Hand-over after the visit to a dealer in small display boilers.

He wants a model vertical steam engine to sell alongside his boilers. His buyers run it on a table for visitors, who should be able to follow how a full-size launch engine works and how it is put astern. So the motion must be in plain sight. He expects to sell 50 a year. This is a premium piece: finish and running matter more than cost.

What it has to live with:

- **Steam:** his boiler blows off at 35 psi (2.4 bar) and makes 20 g of steam a minute. It must keep up with the engine at 600 rpm. Some buyers will use compressed air.
- **Pipes:** supply and exhaust both end in the usual 1/4 in x 40 model-engineer's union nuts.
- **Mounting:** a wooden board, with ordinary 3 mm wood screws from above.
- **Room:** his glass case leaves 175 mm of height and 110 x 90 mm in plan, over everything that sticks out, with the lever in any position.
- **Mass:** 1 kg at most, so that engine and board can be lifted out with one hand.

What it has to do:

- Run from 400 to 1,200 rpm, both ways. Speed is set by a valve in his supply line. Starting it with a flick of the finger is fine.
- Change direction under steam with one hand lever, which stays where it is put. The push should not exceed 10 N at full pressure, and it must be possible with bare fingers when the engine is hot.
- Let the owner correct the steam timing from outside, without breaking a steam joint.
- Stand wet after a run without rusting. He wants no paint.

Owners will strip and rebuild it with small hand tools, so it should come apart.

# The design

Two limits fix the size of the cylinder: the height of the case and the output of the boiler. I settle on a 16 mm bore and an 18 mm stroke, with a 52 mm connecting rod. A 24 mm stroke with the same rod-to-throw ratio adds 17 mm of connecting rod, 3 mm of throw and 6 mm of piston rod. My stack is 157 mm high, so that one would be 183 mm and miss the case.

For steam I take full boiler pressure in the chest. The valve cuts off at about 0.87 of the stroke, so 3.62 cm³ x 2 x 0.87 x 600 is 3.8 litres a minute. At 1.86 g per litre that is 7 g. I double it for clearance spaces and condensation, which gives 14 g against the boiler's 20 g. A 20 mm bore would need 22 g.

The piston force is 0.24 N/mm² x 201 mm² = 48 N, and the peak crank torque 48 N x 9 mm = 0.43 N m, which I round up to 0.45 N m for the connecting rod's lean. The leaning connecting rod pushes the crosshead sideways with up to 8.5 N. These loads are small. Alignment, heat and friction are the harder problems.

**Going astern under steam**

An oscillating cylinder would be cheaper, but it shows nobody how a launch engine works. A slip eccentric has to be reset by turning the crank, not by a lever. Swapping supply and exhaust would put pressure under a flat slide valve and lift it off its face. I choose two eccentrics and a curved slotted link. Each sheave has 2.4 mm of throw and leads the crank by 114 degrees in its own direction. The lever shifts the link over a die block, and the rod nearer the die drives the valve.

The steam ports are 1.5 mm wide and the valve's lap is 0.75 mm. A throw of 2.4 mm less the lap is 1.65 mm, enough to open them fully. The link's geometry alters that at each end; my estimate for the worst one is 1.45 mm.

Steam presses the 12 x 10.5 mm valve down with 30 N. At a friction coefficient of 0.3 it drags with 9 N, and that load runs through the whole valve gear. The link hangs by a raised lug, which keeps the die's slip small in astern gear; ahead it still slips nearly 5 mm a turn by estimate. The slot runs 22 degrees each way to leave the die room.

The lever swings 23 degrees on one of the chest's screws. Its clamp bolt rides in a slot in an ear of the chest cover, and the slot's ends are the stops. The clamp squeezes only this ear and never the steam joint. The chest can reach 138 °C, so the clamp's nut is a bought phenolic knob, which both locks and moves the lever, hot or cold. It sits 48 mm from the pivot, because at 32 mm a poorly oiled gear would need 14 N. The ear reaches out with it and stays 13 mm below the inlet union, which leaves room for the union's nut.

For timing, the valve spindle is a turnbuckle: M2.5 right-hand in the fork below, M2 left-hand in the valve's nut. One turn moves the valve 0.45 + 0.40 = 0.85 mm, with the chest shut. The sheaves are timed by flats on the shaft and need no setting.

**Keeping the motion in sight and in line**

A cast standard would hide the crank and need a second die. Four 4 mm brass columns carry a 1.5 mm platform, and the cylinder stands on that. The crosshead runs in a tube with two 27 mm high windows. Separate slide bars would show more, but each would need aligning. The tube takes its centre from a spigot on the lower cover, and that cover is centred in the cylinder, so turning does the aligning.

The base is hollow. As a solid block it would weigh about 0.65 kg by itself, and the engine would pass 1 kg. Its walls lean, so the foot is wide while the flywheel and eccentrics clear the sides. Soldered sheet would leave mitred corners to dress and too little metal for threads. I cast it in brass, with 1.8 mm walls and 4.5 mm pads under the bed. It is the only piece that gets a die at 50 a year.

**Materials and making**

Condensate drips on everything, so there is no plain steel. Frame, cylinder and chest are brass. Crosshead, connecting rod, slide valve and die are phosphor bronze. Webs, sheaves and pins are 303 stainless; journals, crankpin and spindle are 420 stainless, ground.

Flat pieces are laser-cut from few thicknesses of sheet, with pivot holes reamed afterwards. Round pieces are turned, with the fits that matter cut in one chucking. Port block, chest, rods and link are milled, so their inside corners are round. The crankshaft is pressed together from webs and ground pins, then cross-drilled and pinned. That avoids turning a crankpin between webs only 7 mm apart.

Steam joints have 0.25 mm oiled paper. Fixed joints such as the port block on the cylinder are soft-soldered at 221 °C, well above steam heat, which leaves the bore true. Screws, nuts, spring pins, fluoro-rubber O-rings and the knob are bought. The top cover's stainless screws have a copper flash, for colour only.

**Putting it together**

The crankshaft is pressed and pinned, and gets its connecting rod and bearings before it goes on the bed. The columns follow. Piston, rod, seal, gland and crosshead are built up on the lower cover and go into the cylinder, followed by guide and platform. This unit is lowered onto the columns, and the wrist pin goes in through a window. Then come the thrust collar, eccentrics and link, the chest, the lever, and last the flywheel. The valve is set on air.

**Check against the brief**

- Height: met, 157 mm over the screw heads against 175 mm.
- Plan: met within 110 x 90 mm, with 94 mm from knob to shaft end and about 79 mm from the lever's swing to the knob, which reaches 2.5 mm past the inlet union.
- Mass: met, 0.90 kg of the 1 kg for the engine alone, which leaves 0.10 kg for the board if he counts it in.
- Pipes and board: met, with two 1/4 in x 40 unions and four lugs with 3.4 mm holes. One lug lies under the ear and the lever, with about 93 mm clear above it in astern gear, so its wood screw needs a short screwdriver.
- Motion in sight: met for crank, eccentrics and link. The crosshead shows only through its tube's two windows, and the piston and slide valve are hidden.
- Timing from outside: met, by the spindle's flats.
- Stripping: met for the running gear, which is screwed. The soldered joints and pressed crank stay together, and locked threads need a firm tool.
- Pressure: to be tested. Steam puts about 51 N on a cover held by eight M2 screws; the paper joints need proving.
- Steam use: to be tested, 14 g a minute by the sum above. Compressed air must be regulated to the same 2.4 bar, and running on it needs a trial too.
- Speed, both ways: to be tested. The flywheel is 44 mm across, about 0.165 kg at a 16 mm radius of gyration, and holds 37 mJ at 400 rpm; a 36 mm wheel would hold only 17 mJ. Slow running will still work only throttled and lightly loaded. The wheel's edge passes 5 mm from the line of the wood screws, and a larger one would be in the screwdriver's way.
- Lever force: to be tested. For a knob 32 mm from the pivot I estimate 7 N well oiled and 14 N poorly oiled, which would miss. At 48 mm that is 7 x 32 / 48 = 4.7 N and 14 x 32 / 48 = 9.3 N. The drag link pulls beside the link's plane and twists it, which adds friction. The margin is thin, so the push is to be measured at full pressure with the gear poorly oiled.
- Lever stays put: to be tested, by the clamp's friction.
- Bare fingers: to be tested on the phenolic knob. The lever has no brass thumb plate or upright beside it, because either would sit where a hand reaches for the lever and could burn someone. The arm and ear behind the knob are still hot brass; if fingers touch them in use, the knob must be longer.
- Rust: to be tested. The 420 stainless is the least resistant metal here and wants oil. If it rusts when left wet, journals, crankpin and spindle must go to a more resistant grade. Nothing is painted.
- Cost: not costed.

One more weak spot is the thin platform. If the valve seizes at mid-travel, I estimate that it yields at 0.58 N m on the crank, not far above the 0.45 N m that steam can give. Near the end of the valve's travel the eccentric has more leverage, and less torque may do it. A stuck lever must not be forced either: in astern gear, about 39 N on the knob, 48 mm out, could bring the drag link's post to its yield or past it. Both points stay open: before release the platform's thickness must be worked out for a valve stuck near the end of its travel, and the post needs a stronger stud than its M3.

design.py (build123d, millimetres) builds the pieces and their assembly, and ends with product, the parts list, where each made piece names the folder of its shop programs. Its other words: bodies: what moves as one, the first standing still; joins: how the copies of a body hold; joints: a tree, each at 0 in the pose drawn; after: joints that move first; stops: copies that meet at the end of a range; loops: pins that close a linkage; order: each copy with the way it comes from, and how far; show: about six seconds of the product at work; comes_out: pulls right out; yearly: how many are made in a year; spec: the ratings, loads, sizes and flows of such a product. Part 1 of 2:

FILE: design.py
"""Model vertical steam engine: one double-acting cylinder, flat slide valve, link reversing gear."""

from math import atan2, cos, degrees, radians, sin, sqrt, tan

from build123d import *


# Fits and small threads
PLAY, MILLED_PLAY, END_PLAY, TIGHT, SOLDER_GAP = 0.04, 0.08, 0.1, 0.03, 0.1  # fits are made on the shaft
FITTED = 0.02  # play of a spigot or a fitted bolt in its reamed hole
DRILL_GAP, LASER_GAP = 0.2, 0.4  # in drilled and laser-cut clearance holes
M2, M2_5, M3 = 2, 2.5, 3
M2_CLEAR = M2 + DRILL_GAP
PITCH = {M2: 0.4, M2_5: 0.45, M3: 0.5}
FINE = 0.5  # pitch of both glands
HEX = {M2: 4, M2_5: 5, M3: 5.5}
HEAD_H, NUT_H, WASHER_T = 1.4, 1.6, 0.3
TAPPED, DRILLED = 5, 5.8  # blind holes
RELIEF_W, RELIEF_DEPTH = 1, 0.35  # behind a thread that seats on its shoulder
SHEET = 1.5
GASKET = 0.25
EDGE = 0.3
CORNER_R = 1.6  # inside corners that a 3 mm cutter leaves

# Base
SOLE_X, SOLE_Y, SOLE_R = 54, 64, 1
LUG_X, LUG_Y, LUG_W, LUG_HOLE = 31, 27, 7, M3 + LASER_GAP  # a screwdriver passes the flywheel
FOOT_X, FOOT_Y, BED_X, BED_Y, BASE_H = 53, 63, 40, 52, 30
BASE_WALL, STRIP_T, PIT_X = 1.8, 1.5, 20  # walls and bed strips are one casting, without seams
PAD_T, PAD_SETBACK, CAST_R = 4.5, 1.5, 0.8  # the bed is thicker where it is tapped
BED_Z = SHEET + BASE_H

# Main bearings
SHAFT_D, SHAFT_H = 6, 8
BEARING_X, BEARING_W, BEARING_L, BEARING_TOP = 15, 8, 10, 6
BEARING_FOOT_L, BEARING_FOOT_T, BEARING_FOOT_R, BEARING_SCREW_Y, OIL_D, OIL_CUP = 25, 2, 3.5, 9, 1.2, 2
SHAFT_Z = BED_Z + SHAFT_H
BEARING_FACE = BEARING_X + BEARING_W / 2

# Columns and platform
COLUMN_D, COLUMN_L, COLUMN_X, COLUMN_Y, COLUMN_STUD = 4, 79, 14.5, 16, 5
PLATFORM_X, PLATFORM_Y, PLATFORM_R = 35, 40, 1
COLUMNS = [(sx * COLUMN_X, sy * COLUMN_Y) for sx in (-1, 1) for sy in (-1, 1)]
BEARING_SCREWS = [(sx * BEARING_X, sy * BEARING_SCREW_Y) for sx in (-1, 1) for sy in (-1, 1)]
PLATFORM_Z = BED_Z + COLUMN_L

# Crosshead guide, cylinder and covers
GUIDE_D, GUIDE_L, GUIDE_FLANGE, GUIDE_RING, GUIDE_FLAT = 16, 33, 1.5, 4, 4.6
GUIDE_BORE, WINDOW_TOP = 12, 2
CYLINDER_D, CYLINDER_L, BOLT_R, BOLTS = 31.5, 36, 12.5, 8
TOP_T, LOWER_T, DISH_D, DISH_DEPTH = 3.5, 2.5, 18, 0.3
BORE, REGISTER_L, NOSE_D, NOSE_L = 16, 1.5, 13, 5.2  # steam passes round each cover's nose
MOUTH_D, MOUTH_L, MOUTH_TAPER = 16.5, 4.5, 1  # the ring clears the passages on its way in
PASSAGE_D, PASSAGE_END = 3, 2.75
BOLT_ANGLES = [(k + 0.5) * 360 / BOLTS for k in range(BOLTS)]
COVER_BOLTS = [(BOLT_R * cos(radians(a)), BOLT_R * sin(radians(a))) for a in BOLT_ANGLES]
GUIDE_Z = PLATFORM_Z + SHEET
LOWER_Z = GUIDE_Z + GUIDE_FLANGE
CYLINDER_Z = LOWER_Z + LOWER_T + GASKET
TOP_Z = CYLINDER_Z + CYLINDER_L + GASKET
PORTS_Z = CYLINDER_Z + CYLINDER_L / 2

# Piston, glands and crosshead
PISTON_L, PISTON_CORD, PISTON_GROOVE_D, PISTON_GROOVE_W = 6.5, 1.5, 13.4, 2  # O-ring 13 x 1.5
PISTON_WELL_D, PISTON_WELL, PISTON_PLAY, LOCK_NUT_H = 9, 2.5, 0.1, 2
ROD_D, ROD_SPIGOT, ROD_END, SPIGOT_SEAT = 3, 2, 5.8, 3  # each end of the piston rod has a shoulder, a spigot and an M2.5 thread
TAP_OVER, GLAND_THREAD, GLAND_NOSE, GLAND_CORD, GLAND_ROOM = 0.75, 5, 1.8, 1, 1.4  # O-rings 3 x 1 and 2.5 x 1
ROD_GLAND_D, ROD_GLAND_HEX, ROD_GLAND_H, ROD_SEAL_D = 6, 7, 1.5, 4.7
VALVE_GLAND_D, VALVE_GLAND_HEX, VALVE_GLAND_H, SPINDLE_SEAL_D = 5, 6, 11, 4.2  # its thread and seat
GLAND_L, BOX_DRILLED = GLAND_THREAD + GLAND_NOSE, GLAND_THREAD + 2 * TAP_OVER
CROSSHEAD_UP, CROSSHEAD_DOWN, CROSSHEAD_SLOT = 9.5, 3.5, 3

# Crankshaft, connecting rod and flywheel
THROW, WEB_R, WEB_T, WEB_GAP = 9, 14, 3.5, 7
WEIGHT_ANGLE, ARM_ANGLE, WEB_NOTCH = 70, 28, (-1.5, 4.5)
JOURNAL_SPIGOT, CRANKPIN_D, CRANKPIN_SPIGOT, CROSS_PIN_D, CROSS_PIN_L = 5, 5, 4, 1.5, 8
SPIGOT_SHORT = 0.2  # the journals end inside the webs, clear of the big end
SHAFT_END = 51
FLAT_DEPTH, FLAT_W = 0.5, 5  # under the set screws
BIG_END_L, BIG_END_H = 13, 6.5
CONROD_L, SHANK_W, SHANK_T, CAP_H, CAP_BOLT_Y, BIG_END_OIL, BIG_END_OIL_Z = 52, 3.2, 2.4, 4, 4.4, 1, 2.1
CAP_BOLT_D, CAP_BOLT, CAP_BOLT_SEAT = 2.5, (5.5, 4.5), 2.6  # fitted bolts (shank, thread) locate the cap
FLYWHEEL_D, FLYWHEEL_W, FLYWHEEL_X, RIM_D, HUB_D, RECESS, BOSS_D = 44, 16, 26.5, 36, 14, 3, 13
BOSS_L = FLYWHEEL_X - BEARING_FACE - END_PLAY

# Port block, valve chest and slide valve
PORT_FACE, BLOCK_T, CHEST_W, CHEST_T, CHEST_COVER_T = 20, 8.8, 24, 6.5, 2
CHEST_SCREW_Y, CHEST_SCREW_Z = 9, 14  # the first is the lever's pivot
CHEST_SCREWS = [(sy * CHEST_SCREW_Y, sz * CHEST_SCREW_Z) for sz in (-1, 1) for sy in (-1, 1)]
COUNTERSINK = 4.5  # ISO 10642 M2
WINDOW_W, WINDOW_UP, WINDOW_DOWN, WINDOW_R = 14, 10.5, 9, 2.2
PORT_L, PORT_W, BRIDGE, EXHAUST_W, PORT_DEPTH, LAP = 9, 1.5, 1.5, 3, 3.2, 0.75
CHANNEL_W, CHANNEL_FLOOR, EXHAUST_DEPTH = 6, 2.5, 2.8
PORT_Y = EXHAUST_W / 2 + BRIDGE + PORT_W / 2
VALVE_L, HOLLOW_L = 2 * (PORT_Y + PORT_W / 2 + LAP), 2 * (PORT_Y - PORT_W / 2)
VALVE_W, VALVE_H, HOLLOW_DEPTH, HOLLOW_R, VALVE_FLOOR, SPINDLE_SLOT = 12, 6.6, 0.8, 1.1, 1.6, 3
DRIVE_NUT_L, DRIVE_NUT_W, DRIVE_NUT_T = 10, 3.2, 3
# The spindle is a turnbuckle, right-hand in the fork and left-hand in the valve nut: a turn by its flats moves the valve 0.85
SPINDLE_THREAD, SPINDLE_TIP, SPINDLE_SEAT, SPINDLE_FLATS, SPINDLE_FLAT_W = 6.5, 3.5, 3.8, 2, 2
PIPE_D, INLET_L, INLET_Z = 4, 29, 7.5
PIPE_BORE, PIPE_SOCKET, EXHAUST_L = 2.5, 4.5, 13  # the exhaust is shorter, so that a spanner fits both union nuts
UNION_D, UNION_PITCH, UNION_L, UNION_THREAD, UNION_CONE = 6.35, 0.635, 11, 8, 4.5  # 1/4 in x 40 ME pipe union, 55 degree thread
UNION_FLATS = 5.5  # for the spanner that holds against the union nut
CHEST_X = -PORT_FACE - GASKET - CHEST_T
COVER_X = CHEST_X - GASKET - CHEST_COVER_T
SPINDLE_X = CHEST_X + CHEST_T / 2

# Eccentrics and link
ECCENTRICITY, ADVANCE, SHEAVE_D, SHEAVE_FLANGE = 2.4, 114, 20, 23
COLLAR_D, COLLAR_T, COLLAR_HUB, SHEAVE_SCREW_Z = 18, 1, 10, 1.8
STRAP_D, STRAP_T, STRAP_HOLE, STRAP_HOLE_ANGLE = 25.5, 3, 1.8, 160
ECC_ROD_L, ECC_ROD_W, EYE_D, ROD_FORK_L, ROD_SLOT = 36.5, 3.5, 5.5, 7.5, 4.5
FORK_W, FORK_B, FORK_H, FORK_SLOT = 7, 6.5, 14.5, 7.5
FORK_OFFSET, FORK_BOSS = 2, 1  # from the fork's slot to the spindle, and the boss round its thread
LINK_R, LINK_W, LINK_T, LINK_SLOT, LUG_R = 43, 9.5, 2, 4.7, 1.5  # the rails bear a stuck valve
LINK_PIN_ANGLE, LINK_SLOT_ANGLE, DIE_ANGLE, DIE_L = 13, 22, 2, 7  # the die keeps clear of the slot's ends as it slips in full gear
LINK_EYE_R, LINK_EYE_ANGLE, LINK_EYE_D = 52.5, 24.5, 6.5
POST_HEX, THIN_NUT_H, POST_COUNTERBORE = 5, 1.5, 1  # the post between link and drag link
DIE_MID = 43  # height of the die over the shaft when the valve is central
PIN_D, RUN_OUT, PIN_TIP = 3, 0.9, 0.6
LINK_X, LINK_GAP = SPINDLE_X - FORK_OFFSET, LINK_T + END_PLAY
SHEAVE_W, SHEAVE_T = STRAP_T + 2 * END_PLAY, FORK_W - STRAP_T
SHEAVE_X = LINK_X + FORK_W / 2 + END_PLAY
COLLAR_L = -SHEAVE_X - BEARING_FACE - END_PLAY

# Reversing lever
LEVER_T, LEVER_HUB, LEVER_TIP, LEVER_ARM, BAR_W, BAR_TOP, LEVER_REACH, DRAG_L = 2, 7, 3.5, 24, 5, 7, 50.5, 43.5
BUSH_D, BUSH_FLANGE, LEVER_FLOAT, SWING = 3.5, 5, 0.3, 23
LEVER_PIN_TIP = 2.5
CLAMP_R, CLAMP_ANGLE, CLAMP_SLOT, QUADRANT_W = 48, 0, 3.5, 8  # the quadrant is an ear of the chest cover, clear of the steam joint
CLAMP_HEAD_D, CLAMP_HEAD_H, NECK_W, NECK_L, NECK_H, CLAMP_BOLT_L, CLAMP_THREAD = 7, 1.5, 3.2, 5.5, 1.7, 10, 6  # its neck keeps the bolt from turning
CLAMP_WASHER_D, LEVER_GAP = 9, 1  # washer DIN 7349 M3
THUMB_NUT_D, THUMB_NUT_H, THUMB_NUT_HUB, KNURL_W, INSERT_L = 13, 11, 8, 6, 7
BUSH_L = LEVER_GAP + LEVER_T + LEVER_FLOAT
LEVER_X = COVER_X - LEVER_GAP - LEVER_T
BAR_X = LEVER_X - SHEET
DRAG_X = BAR_X - END_PLAY - SHEET
POST_L, POST_STUD = LINK_X - LINK_T / 2 - BAR_X, LINK_T + THIN_NUT_H + RUN_OUT

CRANK_ANGLE, ROD_LEAN = 25, 4

UP = (Align.CENTER, Align.CENTER, Align.MIN)
CUT = Mode.SUBTRACT


def polar(r, angle):
    return Vector(r * cos(radians(angle)), r * sin(radians(angle)))


def heading(v):
    return degrees(atan2(v.Y, v.X))


def meet(a, ra, b, rb):
    """The point ra from a and rb from b, on the right of the way from a to b."""
    d, u = (b - a).length, (b - a).normalized()
    along = (ra**2 - rb**2 + d**2) / (2 * d)
    return a + u * along + Vector(u.Y, -u.X) * sqrt(ra**2 - along**2)


# Centres of the motion, as (y, z)
SHAFT = Vector(0, SHAFT_Z)
PORTS = Vector(0, PORTS_Z)
CRANKPIN = SHAFT + polar(THROW, CRANK_ANGLE)
WRIST = Vector(0, CRANKPIN.Y + sqrt(CONROD_L**2 - CRANKPIN.X**2))
AHEAD, ASTERN = (SHAFT + polar(ECCENTRICITY, CRANK_ANGLE + s * ADVANCE) for s in (1, -1))
AHEAD_PIN = AHEAD + polar(ECC_ROD_L, 90 - ROD_LEAN)
ASTERN_PIN = meet(ASTERN, ECC_ROD_L, AHEAD_PIN, 2 * ECC_ROD_L * sin(radians(LINK_PIN_ANGLE)))
LINK_CENTRE = meet(AHEAD_PIN, ECC_ROD_L, ASTERN_PIN, ECC_ROD_L)
LINK_TILT = heading(ASTERN_PIN - AHEAD_PIN)
LINK_EYE = LINK_CENTRE + polar(LINK_EYE_R, 90 + LINK_TILT - LINK_EYE_ANGLE)
DIE = Vector(0, LINK_CENTRE.Y + sqrt(LINK_R**2 - LINK_CENTRE.X**2))
VALVE = PORTS + DIE - SHAFT - Vector(0, DIE_MID)
PIVOT = PORTS + Vector(CHEST_SCREWS[0])
CLAMP = PIVOT + polar(CLAMP_R, CLAMP_ANGLE)
LEVER_END = meet(PIVOT, LEVER_REACH, LINK_EYE, DRAG_L)
LEVER_LEAN = round(heading(LEVER_END - PIVOT) + 90, 1)

PISTON_UP = PORTS_Z - PISTON_L / 2 - SHAFT_Z - CONROD_L  # from the wrist pin to the piston's underside
PISTON_ROD_L = PISTON_UP - CROSSHEAD_UP  # between its shoulders
SPINDLE_L = round(VALVE.Y + SPINDLE_TIP - DIE.Y - FORK_H + SPINDLE_SEAT, 1)
WEB_FACE = WEB_GAP / 2
FLYWHEEL_JOURNAL_L = SHAFT_END - WEB_FACE
ECCENTRIC_JOURNAL_L = 2 * SHEAVE_T - SHEAVE_X - WEB_FACE
FLAT_AT = FLYWHEEL_X - BOSS_L / 2 - WEB_FACE
SHEAVE_FLATS = [(ADVANCE, 2 * SHEAVE_T), (-ADVANCE, SHEAVE_T)]  # angle, and length from the journal's end: they time the sheaves
WRIST_PIN, FORK_PIN = ((END_PLAY + (FORK_W + gap) / 2, (FORK_W - gap) / 2 + NUT_H + PIN_TIP) for gap in (CROSSHEAD_SLOT, LINK_GAP))  # shoulder, thread
LEVER_PIN = (SHEET + 2 * END_PLAY, SHEET + NUT_H + LEVER_PIN_TIP)
DRAG_PIN = (SHEET + 2 * END_PLAY, TAPPED - PIN_TIP)


# Features that many pieces share
def rod(d, z0, z1, mode=Mode.ADD):
    with Locations((0, 0, min(z0, z1))):
        Cylinder(d / 2, abs(z1 - z0), align=UP, mode=mode)


def sleeve(d, bore, z0, z1):
    with BuildPart() as part:
        rod(d, z0, z1)
        Hole(bore / 2)
    return part.part


def hole(d, at, way, depth):
    with Locations(Plane(origin=at, z_dir=way)):
        rod(d, 0, depth, CUT)


def tapped(d, at, way, thread, drilled):
    hole(d, at, way, thread)
    hole(d - PITCH[d], at, way, drilled)


def stuffing_box(d, seat, at, way):
    """The O-ring passes clear of the thread, and a cone leads it into its seat."""
    core = d - FINE
    hole(d, at, way, GLAND_THREAD + TAP_OVER)
    hole(core, at, way, BOX_DRILLED)
    with Locations(Plane(origin=at, z_dir=way).offset(BOX_DRILLED)):
        Cone(core / 2, 0, core / 2 * tan(radians(31)), align=UP, mode=CUT)
    hole(seat, at, way, GLAND_L + GLAND_ROOM)


def fork_holes(at, way):
    """The pin's shoulder passes the near cheek and seats on the far one, so that its nut can't close the fork."""
    hole(PIN_D, at, way, FORK_W / 2)
    hole(M2_CLEAR, at, way, FORK_W)


def hexagon(flats, z0, z1):
    with BuildSketch(Plane.XY.offset(z0)) as section:
        RegularPolygon(flats / 2, 6, major_radius=False)
    extrude(section.sketch, amount=z1 - z0)


def holes(d, places):
    with Locations(*places):
        Circle(d / 2, mode=CUT)


def rims(part, d):
    return part.edges().filter_by(GeomType.CIRCLE).filter_by(lambda e: abs(2 * e.radius - d) < 1e-4)


def curved(radius, start, end, width, mode=Mode.ADD):
    SlotArc(Edge.make_circle(radius, start_angle=start, end_angle=end), width, mode=mode)


# Frame
def make_sole_plate():
    with BuildPart() as plate:
        with BuildSketch():
            RectangleRounded(SOLE_X, SOLE_Y, SOLE_R)
            with Locations((0, -LUG_Y), (0, LUG_Y)):
                SlotCenterToCenter(2 * LUG_X, LUG_W)
            with GridLocations(2 * LUG_X, 2 * LUG_Y, 2, 2):
                Circle(LUG_HOLE / 2, mode=CUT)
        extrude(amount=SHEET)
    return plate.part


def taper(inset):
    """The base's leaning walls, up to the underside of the bed strips."""
    with BuildPart() as block:
        with BuildSketch():
            Rectangle(FOOT_X - 2 * inset, FOOT_Y - 2 * inset)
        with BuildSketch(Plane.XY.offset(BASE_H - STRIP_T)):
            Rectangle(BED_X - 2 * inset, BED_Y - 2 * inset)
        loft(ruled=True)
    return block.part


def base_casting():
    with BuildPart() as pit:
        add(taper(BASE_WALL))
        Box(PIT_X + 2 * PAD_SETBACK, FOOT_Y, BASE_H, align=UP, mode=Mode.INTERSECT)
    with BuildPart() as hollow:
        add(taper(BASE_WALL))
        split(bisect_by=Plane.XY.offset(BASE_H - PAD_T), keep=Keep.BOTTOM)
        fillet([e for e in hollow.edges() if e.center().Z > 0.1], CAST_R)
        add(pit.part)
    with BuildPart() as base:
        add(taper(0))
        with GridLocations((BED_X + PIT_X) / 2, 0, 2, 1), Locations((0, 0, BASE_H - STRIP_T)):
            Box((BED_X - PIT_X) / 2, BED_Y, STRIP_T, align=UP)
        add(hollow.part, mode=CUT)
    return base.part


def make_base():
    with BuildPart() as base:
        add(base_casting())
        for d, places in ((M3, COLUMNS), (M2, BEARING_SCREWS)):
            for x, y in places:
                hole(d, (x, y, BASE_H), (0, 0, -1), PAD_T)
    return base.part


def bearing_profile():
    with BuildSketch() as side_view:
        with Locations((0, -SHAFT_H)):
            Rectangle(BEARING_L, SHAFT_H + BEARING_TOP, align=(Align.CENTER, Align.MIN))
            Rectangle(BEARING_FOOT_L, BEARING_FOOT_T, align=(Align.CENTER, Align.MIN))
        fillet(side_view.vertices().group_by(Axis.Y)[1].sort_by(Axis.X)[1:3], CORNER_R)
        Circle(SHAFT_D / 2, mode=CUT)
    return side_view.face()


def make_bearing():
    with BuildPart() as bearing:
        extrude(bearing_profile(), amount=BEARING_W / 2, both=True)
        ends = bearing.edges().filter_by(Axis.Y).group_by(Axis.X)
        fillet(ends[0] + ends[-1], BEARING_FOOT_R)
        for y in (-BEARING_SCREW_Y, BEARING_SCREW_Y):
            hole(M2_CLEAR, (y, -SHAFT_H, 0), (0, 1, 0), BEARING_FOOT_T)
        with Locations(Plane(origin=(0, BEARING_TOP, 0), z_dir=(0, 1, 0))):
            CounterSinkHole(OIL_D / 2, OIL_CUP / 2, BEARING_TOP, 90)
    return bearing.part


def make_column():
    with BuildPart() as column:
        rod(COLUMN_D, 0, COLUMN_L)
        rod(M3 - 2 * RELIEF_DEPTH, 0, -RELIEF_W)
        rod(M3, -RELIEF_W, -PAD_T)
        rod(M2, COLUMN_L, COLUMN_L + COLUMN_STUD)
        ends = column.edges().filter_by(GeomType.CIRCLE).sort_by(Axis.Z)
        chamfer([ends[0], ends[-1]], EDGE)
    return column.part


def make_platform():
    with BuildPart() as platform:
        with BuildSketch():
            RectangleRounded(PLATFORM_X, PLATFORM_Y, PLATFORM_R)
            Circle((GUIDE_D + LASER_GAP) / 2, mode=CUT)
            holes(M2 + LASER_GAP, COLUMNS + COVER_BOLTS)
        extrude(amount=SHEET)
    return platform.part


# Cylinder
def make_guide():
    with BuildPart() as guide:
        rod(CYLINDER_D, 0, GUIDE_FLANGE)
        chamfer(guide.edges().sort_by(Axis.Z)[-1], EDGE)
        rod(GUIDE_D, 0, -GUIDE_L)
        rod(GUIDE_BORE, GUIDE_FLANGE, -GUIDE_L, CUT)
        with GridLocations(2 * GUIDE_FLAT + GUIDE_D, 0, 2, 1), Locations((0, 0, GUIDE_RING - GUIDE_L)):
            Box(GUIDE_D, GUIDE_D, GUIDE_L - GUIDE_RING - WINDOW_TOP, align=UP, mode=CUT)
        for x, y in COVER_BOLTS:
            hole(M2_CLEAR, (x, y, 0), (0, 0, 1), GUIDE_FLANGE)
    return guide.part


def make_lower_cover():
    with BuildPart() as cover:
        rod(CYLINDER_D, 0, LOWER_T)
        chamfer(rims(cover, CYLINDER_D), EDGE)
        rod(GUIDE_BORE - PLAY, 0, -REGISTER_L)
        rod(MOUTH_D - PLAY, LOWER_T, LOWER_T + REGISTER_L)
        rod(NOSE_D, LOWER_T, LOWER_T + NOSE_L)
        stuffing_box(ROD_GLAND_D, ROD_SEAL_D, (0, 0, -REGISTER_L), (0, 0, 1))
        Hole((ROD_D + END_PLAY) / 2)
        for x, y in COVER_BOLTS:
            hole(M2_CLEAR, (x, y, 0), (0, 0, 1), LOWER_T)
    return cover.part


def make_cylinder():
    with BuildPart() as cylinder:
        rod(CYLINDER_D, 0, CYLINDER_L)
        rod(BORE, 0, CYLINDER_L, CUT)
        for z, way in ((0, (0, 0, 1)), (CYLINDER_L, (0, 0, -1))):
            hole(MOUTH_D, (0, 0, z), way, MOUTH_L)
            with Locations(Plane(origin=(0, 0, z), z_dir=way).offset(MOUTH_L)):
                Cone(MOUTH_D / 2, BORE / 2, MOUTH_TAPER, align=UP, mode=CUT)
            for x, y in COVER_BOLTS:
                tapped(M2, (x, y, z), way, TAPPED, DRILLED)
        chamfer(rims(cylinder, MOUTH_D).sort_by(Axis.Z)[::3], EDGE)
        for z in (PASSAGE_END, CYLINDER_L - PASSAGE_END):
            hole(PASSAGE_D, (0, 0, z), (-1, 0, 0), CYLINDER_D)
    return cylinder.part

def make_top_cover():
    with BuildPart() as cover:
        rod(CYLINDER_D, 0, TOP_T)
        chamfer(cover.edges().sort_by(Axis.Z)[-1], EDGE)
        rod(MOUTH_D - PLAY, 0, -REGISTER_L)
        rod(NOSE_D, 0, -NOSE_L)
        rod(DISH_D, TOP_T, TOP_T - DISH_DEPTH, CUT)
        for x, y in COVER_BOLTS:
            hole(M2_CLEAR, (x, y, 0), (0, 0, 1), TOP_T)
    return cover.part


def make_cover_gasket():
    with BuildPart() as gasket:
        with BuildSketch():
            Circle(CYLINDER_D / 2)
            Circle((MOUTH_D + LASER_GAP) / 2, mode=CUT)
            holes(M2 + LASER_GAP, COVER_BOLTS)
        extrude(amount=GASKET)
    return gasket.part


def make_piston():
    with BuildPart() as piston:
        rod(BORE - PISTON_PLAY, 0, PISTON_L)
        rod(BORE, (PISTON_L - PISTON_GROOVE_W) / 2, (PISTON_L + PISTON_GROOVE_W) / 2, CUT)
        rod(PISTON_GROOVE_D, 0, PISTON_L)
        rod(PISTON_WELL_D, PISTON_L, PISTON_L - PISTON_WELL, CUT)
        Hole(M2_5 / 2)
    return piston.part


def make_piston_rod():
    with BuildPart() as bar:
        rod(M2_5 - FITTED, -ROD_SPIGOT, PISTON_ROD_L + ROD_SPIGOT)
        rod(ROD_D - PLAY, 0, PISTON_ROD_L)
        rod(M2_5, -ROD_SPIGOT, -ROD_END)
        rod(M2_5, PISTON_ROD_L + ROD_SPIGOT, PISTON_ROD_L + PISTON_L)
        ends = bar.edges().filter_by(GeomType.CIRCLE).sort_by(Axis.Z)
        chamfer([ends[0], ends[-1]], EDGE)
    return bar.part


def gland(d, flats, height, seat, bore):
    with BuildPart() as nut:
        hexagon(flats, -height, 0)
        rod(d - 2 * RELIEF_DEPTH, 0, RELIEF_W)
        rod(d, RELIEF_W, GLAND_THREAD)
        rod(seat - END_PLAY, GLAND_THREAD, GLAND_L)
        Hole(bore / 2)
    return nut.part


def make_rod_gland():
    return gland(ROD_GLAND_D, ROD_GLAND_HEX, ROD_GLAND_H, ROD_SEAL_D, ROD_D + END_PLAY)


def make_crosshead():
    with BuildPart() as head:
        rod(GUIDE_BORE - PLAY, -CROSSHEAD_DOWN, CROSSHEAD_UP)
        Box(CROSSHEAD_SLOT, GUIDE_BORE, 2 * CROSSHEAD_DOWN, mode=CUT)
        with GridLocations(FORK_W + GUIDE_BORE, 0, 2, 1):
            Box(GUIDE_BORE, GUIDE_BORE, 2 * CROSSHEAD_DOWN, mode=CUT)
        Hole(M2_5 / 2)  # reamed for the rod's spigot, and tapped below that
        fork_holes((-FORK_W / 2, 0, 0), (1, 0, 0))
    return head.part


# Crank
def conrod_profile(bore):
    with BuildSketch() as side_view:
        Rectangle(BIG_END_L, BIG_END_H, align=(Align.CENTER, Align.MIN))
        Rectangle(SHANK_W, CONROD_L, align=(Align.CENTER, Align.MIN))
        with Locations((0, CONROD_L)):
            Circle(EYE_D / 2)
        fillet([v for v in side_view.vertices() if abs(abs(v.X) - SHANK_W / 2) < 1e-4 and v.Y > 0], CORNER_R)
        holes(bore, [(0, 0)])
        holes(PIN_D, [(0, CONROD_L)])
    return side_view.face()


def make_connecting_rod():
    with BuildPart() as conrod:
        extrude(conrod_profile(CRANKPIN_D), amount=(WEB_GAP - END_PLAY) / 2, both=True)
        with Locations(*[(0, BIG_END_H, s * (SHANK_T + WEB_GAP) / 2) for s in (-1, 1)]):
            Box(BIG_END_L, CONROD_L, WEB_GAP, align=(Align.CENTER, Align.MIN, Align.CENTER), mode=CUT)
        for y in (-CAP_BOLT_Y, CAP_BOLT_Y):
            hole(CAP_BOLT_D, (y, 0, 0), (0, 1, 0), CAP_BOLT_SEAT)
            hole(M2, (y, 0, 0), (0, 1, 0), BIG_END_H)
        hole(BIG_END_OIL, (0, 0, BIG_END_OIL_Z), (0, 1, 0), BIG_END_H)
    return conrod.part


def make_big_end_cap(bore=CRANKPIN_D):
    with BuildPart() as cap:
        with BuildSketch():
            Rectangle(BIG_END_L, CAP_H, align=(Align.CENTER, Align.MAX))
            Circle(bore / 2, mode=CUT)
        extrude(amount=(WEB_GAP - END_PLAY) / 2, both=True)
        for y in (-CAP_BOLT_Y, CAP_BOLT_Y):
            hole(CAP_BOLT_D, (y, 0, 0), (0, -1, 0), CAP_H)
    return cap.part


def make_crank_web():
    notch = Vector(WEB_NOTCH)
    flanks = [notch + (polar(WEB_R, a) - notch) * 3 for a in (ARM_ANGLE, 180 - WEIGHT_ANGLE)]
    with BuildPart() as web:
        with BuildSketch() as cut:
            Polygon(notch, *flanks, align=None)
            fillet(cut.vertices().sort_by(Axis.Y)[0], CORNER_R)
            mirror(about=Plane.XZ)
        with BuildSketch() as side_view:
            Circle(WEB_R)
            add(cut.sketch, mode=CUT)
            holes(JOURNAL_SPIGOT, [(0, 0)])
            holes(CRANKPIN_SPIGOT, [(THROW, 0)])
        extrude(side_view.sketch, amount=WEB_T)
        for x in (0, THROW):
            hole(CROSS_PIN_D, (x, -WEB_R, WEB_T / 2), (0, 1, 0), 2 * WEB_R)
    return web.part


def make_crankpin():
    with BuildPart() as pin:
        rod(CRANKPIN_SPIGOT + TIGHT, -WEB_FACE - WEB_T, WEB_FACE + WEB_T)
        chamfer(pin.edges().filter_by(GeomType.CIRCLE), EDGE)
        rod(CRANKPIN_D - PLAY, -WEB_FACE, WEB_FACE)
        for s in (-1, 1):
            hole(CROSS_PIN_D, (0, -CRANKPIN_D, s * (WEB_FACE + WEB_T / 2)), (0, 1, 0), 2 * CRANKPIN_D)
    return pin.part


def journal(length):
    with BuildPart() as shaft:
        rod(JOURNAL_SPIGOT + TIGHT, SPIGOT_SHORT, WEB_T)
        rod(SHAFT_D - PLAY, WEB_T, length)
        ends = shaft.edges().filter_by(GeomType.CIRCLE).sort_by(Axis.Z)
        chamfer([ends[0], ends[-1]], EDGE)
        hole(CROSS_PIN_D, (0, -SHAFT_D, WEB_T / 2), (0, 1, 0), 2 * SHAFT_D)
    return shaft.part


def make_eccentric_journal():
    with BuildPart() as shaft:
        add(journal(ECCENTRIC_JOURNAL_L))
        for angle, length in SHEAVE_FLATS:
            with Locations(Rot(Z=angle) * Pos(SHAFT_D - FLAT_DEPTH, 0, ECCENTRIC_JOURNAL_L - length)):
                Box(SHAFT_D, SHAFT_D, length, align=UP, mode=CUT)
    return shaft.part


def make_flywheel_journal():
    with BuildPart() as shaft:
        add(journal(FLYWHEEL_JOURNAL_L))
        with Locations((SHAFT_D - FLAT_DEPTH, 0, FLAT_AT)):
            Box(SHAFT_D, SHAFT_D, FLAT_W, mode=CUT)
    return shaft.part


def make_flywheel():
    with BuildPart() as wheel:
        rod(FLYWHEEL_D, 0, FLYWHEEL_W)
        chamfer(rims(wheel, FLYWHEEL_D), EDGE)
        for z in (0, FLYWHEEL_W - RECESS):
            rod(RIM_D, z, z + RECESS, CUT)
        rod(HUB_D, 0, FLYWHEEL_W)
        rod(BOSS_D, 0, -BOSS_L)
        Hole(SHAFT_D / 2)
        hole(M3, (0, 0, -BOSS_L / 2), (1, 0, 0), BOSS_D)
    return wheel.part


# Valve chest
def make_port_block():
    channel_from, channel_to = PORT_Y - PORT_W / 2, CYLINDER_L / 2 - PASSAGE_END + PASSAGE_D / 2
    with BuildPart() as block:
        Box(CHEST_W, CYLINDER_L, BLOCK_T, align=UP)
        hole(CYLINDER_D + SOLDER_GAP, (0, -CYLINDER_L / 2, PORT_FACE), (0, 1, 0), CYLINDER_L)
        with BuildSketch():
            RectangleRounded(PORT_L, EXHAUST_W, PORT_W / 2)
            with Locations((0, -PORT_Y), (0, PORT_Y)):
                SlotOverall(PORT_L, PORT_W)
        extrude(amount=PORT_DEPTH, mode=CUT)
        with BuildSketch(Plane.XY.offset(CHANNEL_FLOOR)):
            with GridLocations(0, channel_from + channel_to, 1, 2):
                RectangleRounded(CHANNEL_W, channel_to - channel_from, CORNER_R)
        extrude(amount=BLOCK_T, mode=CUT)
        hole(PIPE_D + SOLDER_GAP, (CHEST_W / 2, 0, EXHAUST_DEPTH), (-1, 0, 0), PIPE_SOCKET)
        hole(PIPE_BORE, (CHEST_W / 2, 0, EXHAUST_DEPTH), (-1, 0, 0), (CHEST_W - PORT_L + PORT_W) / 2)
        for x, y in CHEST_SCREWS:
            tapped(M2, (x, y, 0), (0, 0, 1), TAPPED, DRILLED)
    return block.part


def chest_plate(thickness, gap):
    with BuildPart() as plate:
        with BuildSketch():
            Rectangle(CHEST_W, CYLINDER_L)
            holes(M2 + gap, CHEST_SCREWS)
            with Locations((0, (WINDOW_UP - WINDOW_DOWN) / 2)):
                RectangleRounded(WINDOW_W, WINDOW_UP + WINDOW_DOWN, WINDOW_R, mode=CUT)
        extrude(amount=thickness)
    return plate.part


def make_chest_gasket():
    return chest_plate(GASKET, LASER_GAP)


def make_valve_chest():
    with BuildPart() as chest:
        add(chest_plate(CHEST_T, DRILL_GAP))
        stuffing_box(VALVE_GLAND_D, SPINDLE_SEAL_D, (0, -CYLINDER_L / 2, CHEST_T / 2), (0, 1, 0))
        hole(M2_5 + END_PLAY, (0, 0, CHEST_T / 2), (0, -1, 0), CYLINDER_L)
        hole(PIPE_D + SOLDER_GAP, (CHEST_W / 2, INLET_Z, CHEST_T / 2), (-1, 0, 0), PIPE_SOCKET)
        hole(PIPE_BORE, (0, INLET_Z, CHEST_T / 2), (1, 0, 0), CHEST_W)
    return chest.part


def make_chest_cover():
    """The ends of the quadrant's slot stop the lever's bolt in full ahead and full astern gear."""
    over = degrees((NECK_L - CLAMP_SLOT) / 2 / CLAMP_R)
    start, end = CLAMP_ANGLE - SWING - over, CLAMP_ANGLE + over
    corner, foot, cap = Vector(CHEST_SCREW_Y + CHEST_W / 2, CHEST_SCREW_Z - CYLINDER_L / 2), polar(CLAMP_R, start), QUADRANT_W / 2
    low = meet(corner, sqrt((foot - corner).length**2 - cap**2), foot, cap)  # the ear's lower edge runs into its rounded end
    high = polar(CLAMP_R, end) + (0, cap)
    with BuildPart() as cover:
        with BuildSketch() as quadrant:
            Polygon((0, 0), corner, low, high, (0, high.Y), align=None)
            curved(CLAMP_R, start, end, QUADRANT_W)
            curved(CLAMP_R, start, end, CLAMP_SLOT, CUT)
        with BuildSketch() as side_view:
            Rectangle(CHEST_W, CYLINDER_L)
            with Locations(CHEST_SCREWS[0]):
                add(quadrant.sketch)
            holes(M2_CLEAR, CHEST_SCREWS)
        extrude(side_view.sketch, amount=CHEST_COVER_T)
        with Locations(*[Plane(origin=at, z_dir=(0, 0, -1)) for at in CHEST_SCREWS[1:]]):
            CounterSinkHole(M2_CLEAR / 2, COUNTERSINK / 2, CHEST_COVER_T, 90)
    return cover.part


def make_inlet_pipe():
    return sleeve(PIPE_D, PIPE_BORE, 0, INLET_L)


def make_exhaust_pipe():
    return sleeve(PIPE_D, PIPE_BORE, 0, EXHAUST_L)


def make_union():
    collar = UNION_L - UNION_THREAD
    with BuildPart() as union:
        rod(UNION_D, 0, collar)
        with GridLocations(UNION_FLATS + UNION_D, 0, 2, 1):
            Box(UNION_D, UNION_D, collar, align=UP, mode=CUT)
        rod(UNION_D - 2 * RELIEF_DEPTH, collar, collar + RELIEF_W)
        rod(UNION_D, collar + RELIEF_W, UNION_L)
        chamfer(union.edges().sort_by(Axis.Z)[-1], EDGE)
        rod(PIPE_D + SOLDER_GAP, 0, PIPE_SOCKET, CUT)
        with Locations((0, 0, UNION_L)):
            CounterSinkHole(PIPE_BORE / 2, UNION_CONE / 2, UNION_L, 60)
    return union.part


def make_slide_valve():
    with BuildPart() as valve:
        Box(VALVE_W, VALVE_L, VALVE_H, align=UP)
        with BuildSketch():
            RectangleRounded(PORT_L, HOLLOW_L, HOLLOW_R)
        extrude(amount=HOLLOW_DEPTH, mode=CUT)
        with Locations((0, 0, VALVE_FLOOR)):
            Box(SPINDLE_SLOT, VALVE_L, VALVE_H, align=UP, mode=CUT)
            Box(VALVE_W, DRIVE_NUT_T, VALVE_H, align=UP, mode=CUT)
    return valve.part


def make_valve_nut():
    with BuildPart() as nut:
        Box(DRIVE_NUT_L, DRIVE_NUT_W, DRIVE_NUT_T - MILLED_PLAY)
        Hole(M2 / 2)  # left-hand thread
    return nut.part


def make_valve_spindle():
    plain_to = SPINDLE_L - SPINDLE_THREAD - RUN_OUT
    with BuildPart() as spindle:
        rod(M2_5, 0, SPINDLE_THREAD)
        rod(M2_5 - PLAY, SPINDLE_THREAD, plain_to)
        rod(M2, plain_to, SPINDLE_L)  # left-hand thread
        ends = spindle.edges().filter_by(GeomType.CIRCLE).sort_by(Axis.Z)
        chamfer([ends[0], ends[-1]], EDGE)
        with GridLocations(SPINDLE_FLATS + M2_5, 0, 2, 1), Locations((0, 0, SPINDLE_THREAD)):
            Box(M2_5, M2_5, SPINDLE_FLAT_W, align=UP, mode=CUT)
    return spindle.part


def make_valve_gland():
    return gland(VALVE_GLAND_D, VALVE_GLAND_HEX, VALVE_GLAND_H, SPINDLE_SEAL_D, M2_5)


# Link motion
def make_thrust_collar():
    with BuildPart() as collar:
        rod(COLLAR_D, 0, COLLAR_T)
        rod(COLLAR_HUB, 0, COLLAR_L)
        Hole(SHAFT_D / 2)
    return collar.part


def make_sheave():
    with BuildPart() as sheave:
        rod(SHEAVE_D - PLAY, 0, -SHEAVE_W)
        rod(SHEAVE_FLANGE, -SHEAVE_W, -SHEAVE_T)
        hole(SHAFT_D, (-ECCENTRICITY, 0, 0), (0, 0, -1), SHEAVE_T)
        hole(M2, (-ECCENTRICITY, 0, -SHEAVE_SCREW_Z), (-1, 0, 0), SHEAVE_D)
    return sheave.part


def make_eccentric_rod():
    with BuildPart() as strap:
        with BuildSketch() as fork:
            with Locations((0, ECC_ROD_L + (EYE_D / 2 - ROD_FORK_L) / 2)):
                SlotOverall(ROD_FORK_L + EYE_D / 2, EYE_D, rotation=90)
        extrude(amount=FORK_W)
        with BuildSketch() as side_view:
            Circle(STRAP_D / 2)
            Rectangle(ECC_ROD_W, ECC_ROD_L, align=(Align.CENTER, Align.MIN))
            add(fork.sketch)
            fillet([v for v in side_view.vertices() if abs(abs(v.X) - ECC_ROD_W / 2) < 1e-4], CORNER_R)
        extrude(amount=STRAP_T)
        with Locations((0, ECC_ROD_L - ROD_SLOT, FORK_W / 2)):
            Box(2 * EYE_D, 2 * EYE_D, LINK_GAP, align=(Align.CENTER, Align.MIN, Align.CENTER), mode=CUT)
        rod(SHEAVE_D, 0, STRAP_T, CUT)
        fork_holes((0, ECC_ROD_L, FORK_W), (0, 0, -1))
        hole(STRAP_HOLE, (0, 0, STRAP_T / 2), polar(1, STRAP_HOLE_ANGLE), STRAP_D)  # for oil, and for the sheave's key
    return strap.part


LINK_PINS = [polar(ECC_ROD_L, 90 + s * LINK_PIN_ANGLE) for s in (1, -1)]
LINK_DRAG_HOLE = polar(LINK_EYE_R, 90 - LINK_EYE_ANGLE)


def make_link():
    with BuildPart() as link:
        with BuildSketch() as side_view:
            curved(LINK_R, 90 - LINK_EYE_ANGLE, 90 + LINK_SLOT_ANGLE, LINK_W)
            for pin in LINK_PINS:
                SlotCenterPoint((pin + pin.normalized() * LINK_W / 4), pin, EYE_D)
            roots = [v for v in side_view.vertices() if abs(Vector(v).length - LINK_R + LINK_W / 2) < 1e-4]
            fillet([v for v in roots if min((Vector(v) - p).length for p in LINK_PINS) < EYE_D], LUG_R)
            SlotCenterPoint(polar((LINK_R + LINK_EYE_R) / 2, 90 - LINK_EYE_ANGLE), LINK_DRAG_HOLE, LINK_EYE_D)
            fillet(side_view.vertices().sort_by_distance(polar(LINK_R + LINK_W / 2, 90 - LINK_EYE_ANGLE))[:2], LUG_R)
            curved(LINK_R, 90 - LINK_SLOT_ANGLE, 90 + LINK_SLOT_ANGLE, LINK_SLOT, CUT)
            holes(PIN_D, LINK_PINS)
            holes(M3 + DRILL_GAP, [LINK_DRAG_HOLE])
        extrude(amount=LINK_T)
    return link.part


def make_die_block():
    with BuildPart() as die:
        with BuildSketch():
            SlotArc(Edge.make_circle(LINK_R, Plane(origin=(0, -LINK_R, 0)), 90 - DIE_ANGLE, 90 + DIE_ANGLE), LINK_SLOT - MILLED_PLAY)
            Rectangle(DIE_L, DIE_L, mode=Mode.INTERSECT)
            Circle(PIN_D / 2, mode=CUT)
        extrude(amount=LINK_T)
    return die.part


def make_valve_fork():
    with BuildPart() as fork:
        with BuildSketch():
            Rectangle(FORK_B, FORK_H, align=(Align.CENTER, Align.MIN))
            Circle(FORK_B / 2)
        extrude(amount=FORK_W / 2, both=True)
        with Locations((0, (FORK_H + FORK_SLOT) / 2, FORK_W / 2)):
            Box(FORK_B, FORK_H - FORK_SLOT, FORK_BOSS, align=UP)
        Box(FORK_B, 2 * FORK_SLOT, LINK_GAP, mode=CUT)
        fork_holes((0, 0, -FORK_W / 2), (0, 0, 1))
        tapped(M2_5, (0, FORK_H, FORK_OFFSET), (0, -1, 0), TAPPED, DRILLED)
    return fork.part


def shoulder_pin(shoulder, thread, d=PIN_D - PLAY):
    with BuildPart() as pin:
        hexagon(HEX[M2], -HEAD_H, 0)
        rod(d, 0, shoulder)
        rod(M2, shoulder, shoulder + thread)
        chamfer(pin.edges().sort_by(Axis.Z)[-1], EDGE)
    return pin.part


def make_wrist_pin():
    return shoulder_pin(*WRIST_PIN)


def make_fork_pin():
    return shoulder_pin(*FORK_PIN)


def make_lever_pin():
    return shoulder_pin(*LEVER_PIN)


def make_drag_pin():
    return shoulder_pin(*DRAG_PIN)


def make_cap_bolt():
    return shoulder_pin(*CAP_BOLT, CAP_BOLT_D - FITTED)

def make_drag_post():
    with BuildPart() as post:
        hexagon(POST_HEX, 0, POST_L)
        rod(M3, POST_L, POST_L + POST_STUD)
        chamfer(post.edges().sort_by(Axis.Z)[-1], EDGE)
        tapped(M2, (0, 0, 0), (0, 0, 1), TAPPED, DRILLED)
        rod(M2_CLEAR, 0, POST_COUNTERBORE, CUT)
    return post.part


# Reversing lever
def make_lever():
    tip = polar(LEVER_ARM, LEVER_LEAN - 90)
    across = polar(1, LEVER_LEAN)
    clamp = CLAMP - PIVOT
    with BuildPart() as lever:
        with BuildSketch():
            SlotCenterPoint(clamp / 2, (0, 0), LEVER_HUB)
            Polygon(across * LEVER_HUB / 2, across * -LEVER_HUB / 2, tip - across * LEVER_TIP / 2, tip + across * LEVER_TIP / 2, align=None)
            with Locations(tip):
                Circle(LEVER_TIP / 2)
            with Locations(clamp):
                Circle(CLAMP_WASHER_D / 2)
                Circle((M3 + DRILL_GAP) / 2, mode=CUT)
            Circle(BUSH_D / 2, mode=CUT)
        extrude(amount=LEVER_T)
    return lever.part


def make_lever_bar():
    with BuildPart() as bar:
        with BuildSketch():
            Rectangle(BAR_W, LEVER_REACH - BAR_TOP, align=(Align.CENTER, Align.MIN))
            Circle(BAR_W / 2)
            Circle(M2_CLEAR / 2, mode=CUT)
        extrude(amount=SHEET)
    return bar.part


def make_drag_link():
    with BuildPart() as link:
        with BuildSketch():
            SlotCenterPoint((DRAG_L / 2, 0), (0, 0), EYE_D)
            holes(PIN_D, [(0, 0), (DRAG_L, 0)])
        extrude(amount=SHEET)
    return link.part


def make_lever_bush():
    with BuildPart() as bush:
        rod(BUSH_FLANGE, 0, LEVER_GAP - LEVER_FLOAT)
        rod(BUSH_D - PLAY, 0, BUSH_L)
        Hole((M2 + END_PLAY) / 2)
    return bush.part


def make_clamp_bolt():
    with BuildPart() as bolt:
        rod(CLAMP_HEAD_D, -CLAMP_HEAD_H, 0)
        with BuildSketch():
            SlotOverall(NECK_L, NECK_W, rotation=90)
        extrude(amount=NECK_H)
        rod(M3, 0, CLAMP_BOLT_L)
        chamfer(bolt.edges().sort_by(Axis.Z)[-1], EDGE)
    return bolt.part


# Standard parts
def hexagon_screw(length):
    with BuildPart() as screw:
        hexagon(HEX[M2], 0, HEAD_H)
        with Locations((0, 0, HEAD_H - 1.1 * HEX[M2])):
            Cone(HEX[M2] * 2.4, HEX[M2] / 2, 1.1 * HEX[M2], align=UP, mode=Mode.INTERSECT)
        rod(M2, 0, -length)
    return screw.part


def hexagon_nut(d, height):
    with BuildPart() as nut:
        hexagon(HEX[d], 0, height)
        Hole(d / 2)
    return nut.part


def countersunk_screw(length):
    with BuildPart() as screw:
        Cone(M2 / 2, COUNTERSINK / 2, (COUNTERSINK - M2) / 2, align=(Align.CENTER, Align.CENTER, Align.MAX))
        rod(M2, 0, -length)
        with BuildSketch():
            RegularPolygon(0.65, 6, major_radius=False)
        extrude(amount=-0.8, mode=CUT)
    return screw.part


def pan_screw(length):
    with BuildPart() as screw:
        rod(4, 0, 1.6)
        fillet(screw.edges().sort_by(Axis.Z)[-1], 0.8)
        rod(M2, 0, -length)
        with Locations((0, 0, 1.6)):
            Box(2, 0.5, 2, mode=CUT)
            Box(0.5, 2, 2, mode=CUT)
    return screw.part


def set_screw(d, length):
    with BuildPart() as screw:
        rod(d, 0, -length)
        chamfer(screw.edges().sort_by(Axis.Z)[0], 0.12 * d)
        with BuildSketch():
            RegularPolygon(d / 4.2, 6, major_radius=False)
        extrude(amount=-d / 2, mode=CUT)
    return screw.part


def thumb_nut():
    with BuildPart() as nut:
        rod(THUMB_NUT_HUB, 0, THUMB_NUT_H)
        rod(THUMB_NUT_D, THUMB_NUT_H - KNURL_W, THUMB_NUT_H)
        fillet(rims(nut, THUMB_NUT_D), 1)
        rod(M3, 0, INSERT_L, CUT)
    return nut.part


def o_ring(bore, cord):
    with BuildPart() as ring:
        Torus((bore + cord) / 2, cord / 2)
    return ring.part


def right(x, at, angle=0):
    """A piece's z points along the shaft to the flywheel; at is (y, z)."""
    return Plane.YZ.offset(x).location * Location(at, angle)


def left(x, at, angle=0):
    return right(x, at, angle) * Rot(0, 180, 0)


def thread(male, d, start, end, pitch=None):
    return {"male": male, "d": d, "pitch": pitch or PITCH[d], "from": start, "to": end}


def copies(name, *numbers):
    return [f"{name}-{n}" for n in numbers]


def put(names, way=None, travel=10):
    step = {"put": [names] if isinstance(names, str) else names}
    return step | {"from": list(way), "travel": travel} if way else step


def group(name, *steps):
    return {"group": name, "steps": list(steps)}


def radial(angle):
    return (0, cos(radians(angle)), sin(radians(angle)))


def hinge(name, on, moves, x, at, **more):
    return {"name": name, "type": "hinge", "on": on, "moves": moves, "at": [x, at.X, at.Y], "axis": [1, 0, 0], **more}


def loop(a, b, x, at):
    return {"between": [a, b], "at": [x, at.X, at.Y], "axis": [1, 0, 0]}


ROD_ANGLE = heading(WRIST - CRANKPIN) - 90
AHEAD_ANGLE, ASTERN_ANGLE = heading(AHEAD_PIN - AHEAD), heading(ASTERN_PIN - ASTERN)
PISTON_Z = WRIST.Y + PISTON_UP
BOX_Z = LOWER_Z - REGISTER_L
PIPE_Y = CHEST_W / 2 - PIPE_SOCKET
PIPES = [(SPINDLE_X, PIPE_Y, PORTS_Z + INLET_Z), (EXHAUST_DEPTH - PORT_FACE, PIPE_Y, PORTS_Z)]  # inlet, exhaust
UNIONS = [(x, y + length - PIPE_SOCKET, z) for (x, y, z), length in zip(PIPES, (INLET_L, EXHAUST_L))]
SET_SCREW_L = 4

if __name__ == "__main__":
    screw_6, nut, fork_pin, web, sheave, eccentric_rod = hexagon_screw(6), hexagon_nut(M2, NUT_H), make_fork_pin(), make_crank_web(), make_sheave(), make_eccentric_rod()
    bearing, column, union, cover_gasket, chest_gasket = make_bearing(), make_column(), make_union(), make_cover_gasket(), make_chest_gasket()
    lock_nut, cap_bolt = hexagon_nut(M2_5, LOCK_NUT_H), make_cap_bolt()
    spring_pin = sleeve(CROSS_PIN_D, 0.9, -CROSS_PIN_L / 2, CROSS_PIN_L / 2)
    big_end = right(0, CRANKPIN, ROD_ANGLE)
    webs = (-WEB_FACE - WEB_T / 2, WEB_FACE + WEB_T / 2)
    sheaves = [right(SHEAVE_X - SHEAVE_T, AHEAD, CRANK_ANGLE + ADVANCE), right(SHEAVE_X, ASTERN, CRANK_ANGLE - ADVANCE)]
    forks = [right(LINK_X, DIE), left(LINK_X, AHEAD_PIN), right(LINK_X, ASTERN_PIN)]
    flywheel = right(FLYWHEEL_X, SHAFT, CRANK_ANGLE)
    assembly = Compound(children=[
        Location((0, 0, 0)) * make_sole_plate(),  # Sole plate-1
        Location((0, 0, SHEET)) * make_base(),  # Base-1
        *[right(s * BEARING_X, SHAFT) * bearing for s in (-1, 1)],  # Bearing
        *[Location((x, y, BED_Z + BEARING_FOOT_T)) * screw_6 for x, y in BEARING_SCREWS],  # Bearing screw
        *[Location((x, y, BED_Z)) * column for x, y in COLUMNS],  # Column
        Location((0, 0, PLATFORM_Z)) * make_platform(),  # Platform-1
        *[Location((x, y, GUIDE_Z)) * nut for x, y in COLUMNS],  # Column nut
        Location((0, 0, GUIDE_Z)) * make_guide(),  # Guide-1
        Location((0, 0, LOWER_Z)) * make_lower_cover(),  # Lower cover-1
        *[Location((x, y, PLATFORM_Z), (180, 0, 0)) * hexagon_screw(10) for x, y in COVER_BOLTS],  # Lower screw
        Location((0, 0, BOX_Z)) * make_rod_gland(),  # Rod gland-1
        Location((0, 0, BOX_Z + GLAND_L + GLAND_ROOM / 2)) * o_ring(ROD_D, GLAND_CORD),  # Rod seal-1
        *[Location((0, 0, z - GASKET)) * cover_gasket for z in (CYLINDER_Z, TOP_Z)],  # Cover gasket
        Location((0, 0, CYLINDER_Z)) * make_cylinder(),  # Cylinder-1
        Location((0, 0, TOP_Z)) * make_top_cover(),  # Top cover-1
        *[Location((x, y, TOP_Z + TOP_T), a) * hexagon_screw(8) for (x, y), a in zip(COVER_BOLTS, BOLT_ANGLES)],  # Cover screw
        Location((0, 0, PISTON_Z)) * make_piston(),  # Piston-1
        Location((0, 0, PISTON_Z + PISTON_L / 2)) * o_ring(BORE - 2 * PISTON_CORD, PISTON_CORD),  # Piston ring-1
        Location((0, 0, PISTON_Z + PISTON_L - PISTON_WELL)) * lock_nut,  # Lock nut-1
        Location((0, 0, WRIST.Y + CROSSHEAD_UP)) * make_piston_rod(),  # Piston rod-1
        Location((0, 0, WRIST.Y)) * make_crosshead(),  # Crosshead-1
        big_end * make_connecting_rod(),  # Connecting rod-1
        big_end * make_big_end_cap(),  # Big end cap-1
        *[big_end * Location((y, -CAP_H, 0), (-90, 0, 0)) * cap_bolt for y in (-CAP_BOLT_Y, CAP_BOLT_Y)],  # Cap bolt
        *[right(x - WEB_T / 2, SHAFT, CRANK_ANGLE) * web for x in webs],  # Crank web
        right(0, CRANKPIN, CRANK_ANGLE) * make_crankpin(),  # Crankpin-1
        left(-WEB_FACE, SHAFT, CRANK_ANGLE) * make_eccentric_journal(),  # Eccentric journal-1
        right(WEB_FACE, SHAFT, CRANK_ANGLE) * make_flywheel_journal(),  # Flywheel journal-1
        *[right(x, at, CRANK_ANGLE) * Rot(90, 0, 0) * spring_pin for at in (SHAFT, CRANKPIN) for x in webs],  # Spring pin
        flywheel * make_flywheel(),  # Flywheel-1
        flywheel * Location((SHAFT_D / 2 - FLAT_DEPTH + SET_SCREW_L, 0, -BOSS_L / 2), (0, 90, 0)) * set_screw(M3, SET_SCREW_L),  # Flywheel screw-1
        right(-PORT_FACE, PORTS) * make_port_block(),  # Port block-1
        *[right(x, PORTS) * chest_gasket for x in (CHEST_X + CHEST_T, CHEST_X - GASKET)],  # Chest gasket
        right(CHEST_X, PORTS) * make_valve_chest(),  # Valve chest-1
        right(COVER_X, PORTS) * make_chest_cover(),  # Chest cover-1
        *[left(COVER_X, PORTS + Vector(p)) * countersunk_screw(12) for p in CHEST_SCREWS[1:]],  # Chest screw
        Location(PIPES[0], (-90, 0, 0)) * make_inlet_pipe(),  # Inlet pipe-1
        Location(PIPES[1], (-90, 0, 0)) * make_exhaust_pipe(),  # Exhaust pipe-1
        *[Location(at, (-90, 0, 0)) * union for at in UNIONS],  # Union
        left(-PORT_FACE, VALVE) * make_slide_valve(),  # Slide valve-1
        Location((SPINDLE_X, 0, VALVE.Y), 90) * make_valve_nut(),  # Valve nut-1
        Location((SPINDLE_X, 0, DIE.Y + FORK_H - SPINDLE_SEAT)) * make_valve_spindle(),  # Valve spindle-1
        Location((SPINDLE_X, 0, CYLINDER_Z), 90) * make_valve_gland(),  # Valve gland-1
        Location((SPINDLE_X, 0, CYLINDER_Z + GLAND_L + GLAND_ROOM / 2)) * o_ring(M2_5, GLAND_CORD),  # Spindle seal-1
        Location((SPINDLE_X, 0, DIE.Y + FORK_H), 90) * lock_nut,  # Spindle nut-1
        right(LINK_X, DIE) * make_valve_fork(),  # Valve fork-1
        right(SHEAVE_X, SHAFT) * make_thrust_collar(),  # Thrust collar-1
        *[place * sheave for place in sheaves],  # Sheave
        *[place * Location((FLAT_DEPTH - ECCENTRICITY - SHAFT_D / 2 - SET_SCREW_L, 0, -SHEAVE_SCREW_Z), (0, -90, 0)) * set_screw(M2, SET_SCREW_L) for place in sheaves],  # Sheave screw
        right(LINK_X - FORK_W / 2, AHEAD, AHEAD_ANGLE - 90) * eccentric_rod,  # Eccentric rod-1
        left(LINK_X + FORK_W / 2, ASTERN, ASTERN_ANGLE - 90) * eccentric_rod,  # Eccentric rod-2
        right(LINK_X - LINK_T / 2, LINK_CENTRE, LINK_TILT) * make_link(),  # Link-1
        right(LINK_X - LINK_T / 2, DIE, heading(DIE - LINK_CENTRE) - 90) * make_die_block(),  # Die block-1
        *[place * Location((0, 0, -FORK_W / 2 - END_PLAY)) * fork_pin for place in forks],  # Fork pin
        *[place * Location((0, 0, FORK_W / 2)) * nut for place in forks],  # Pin nut
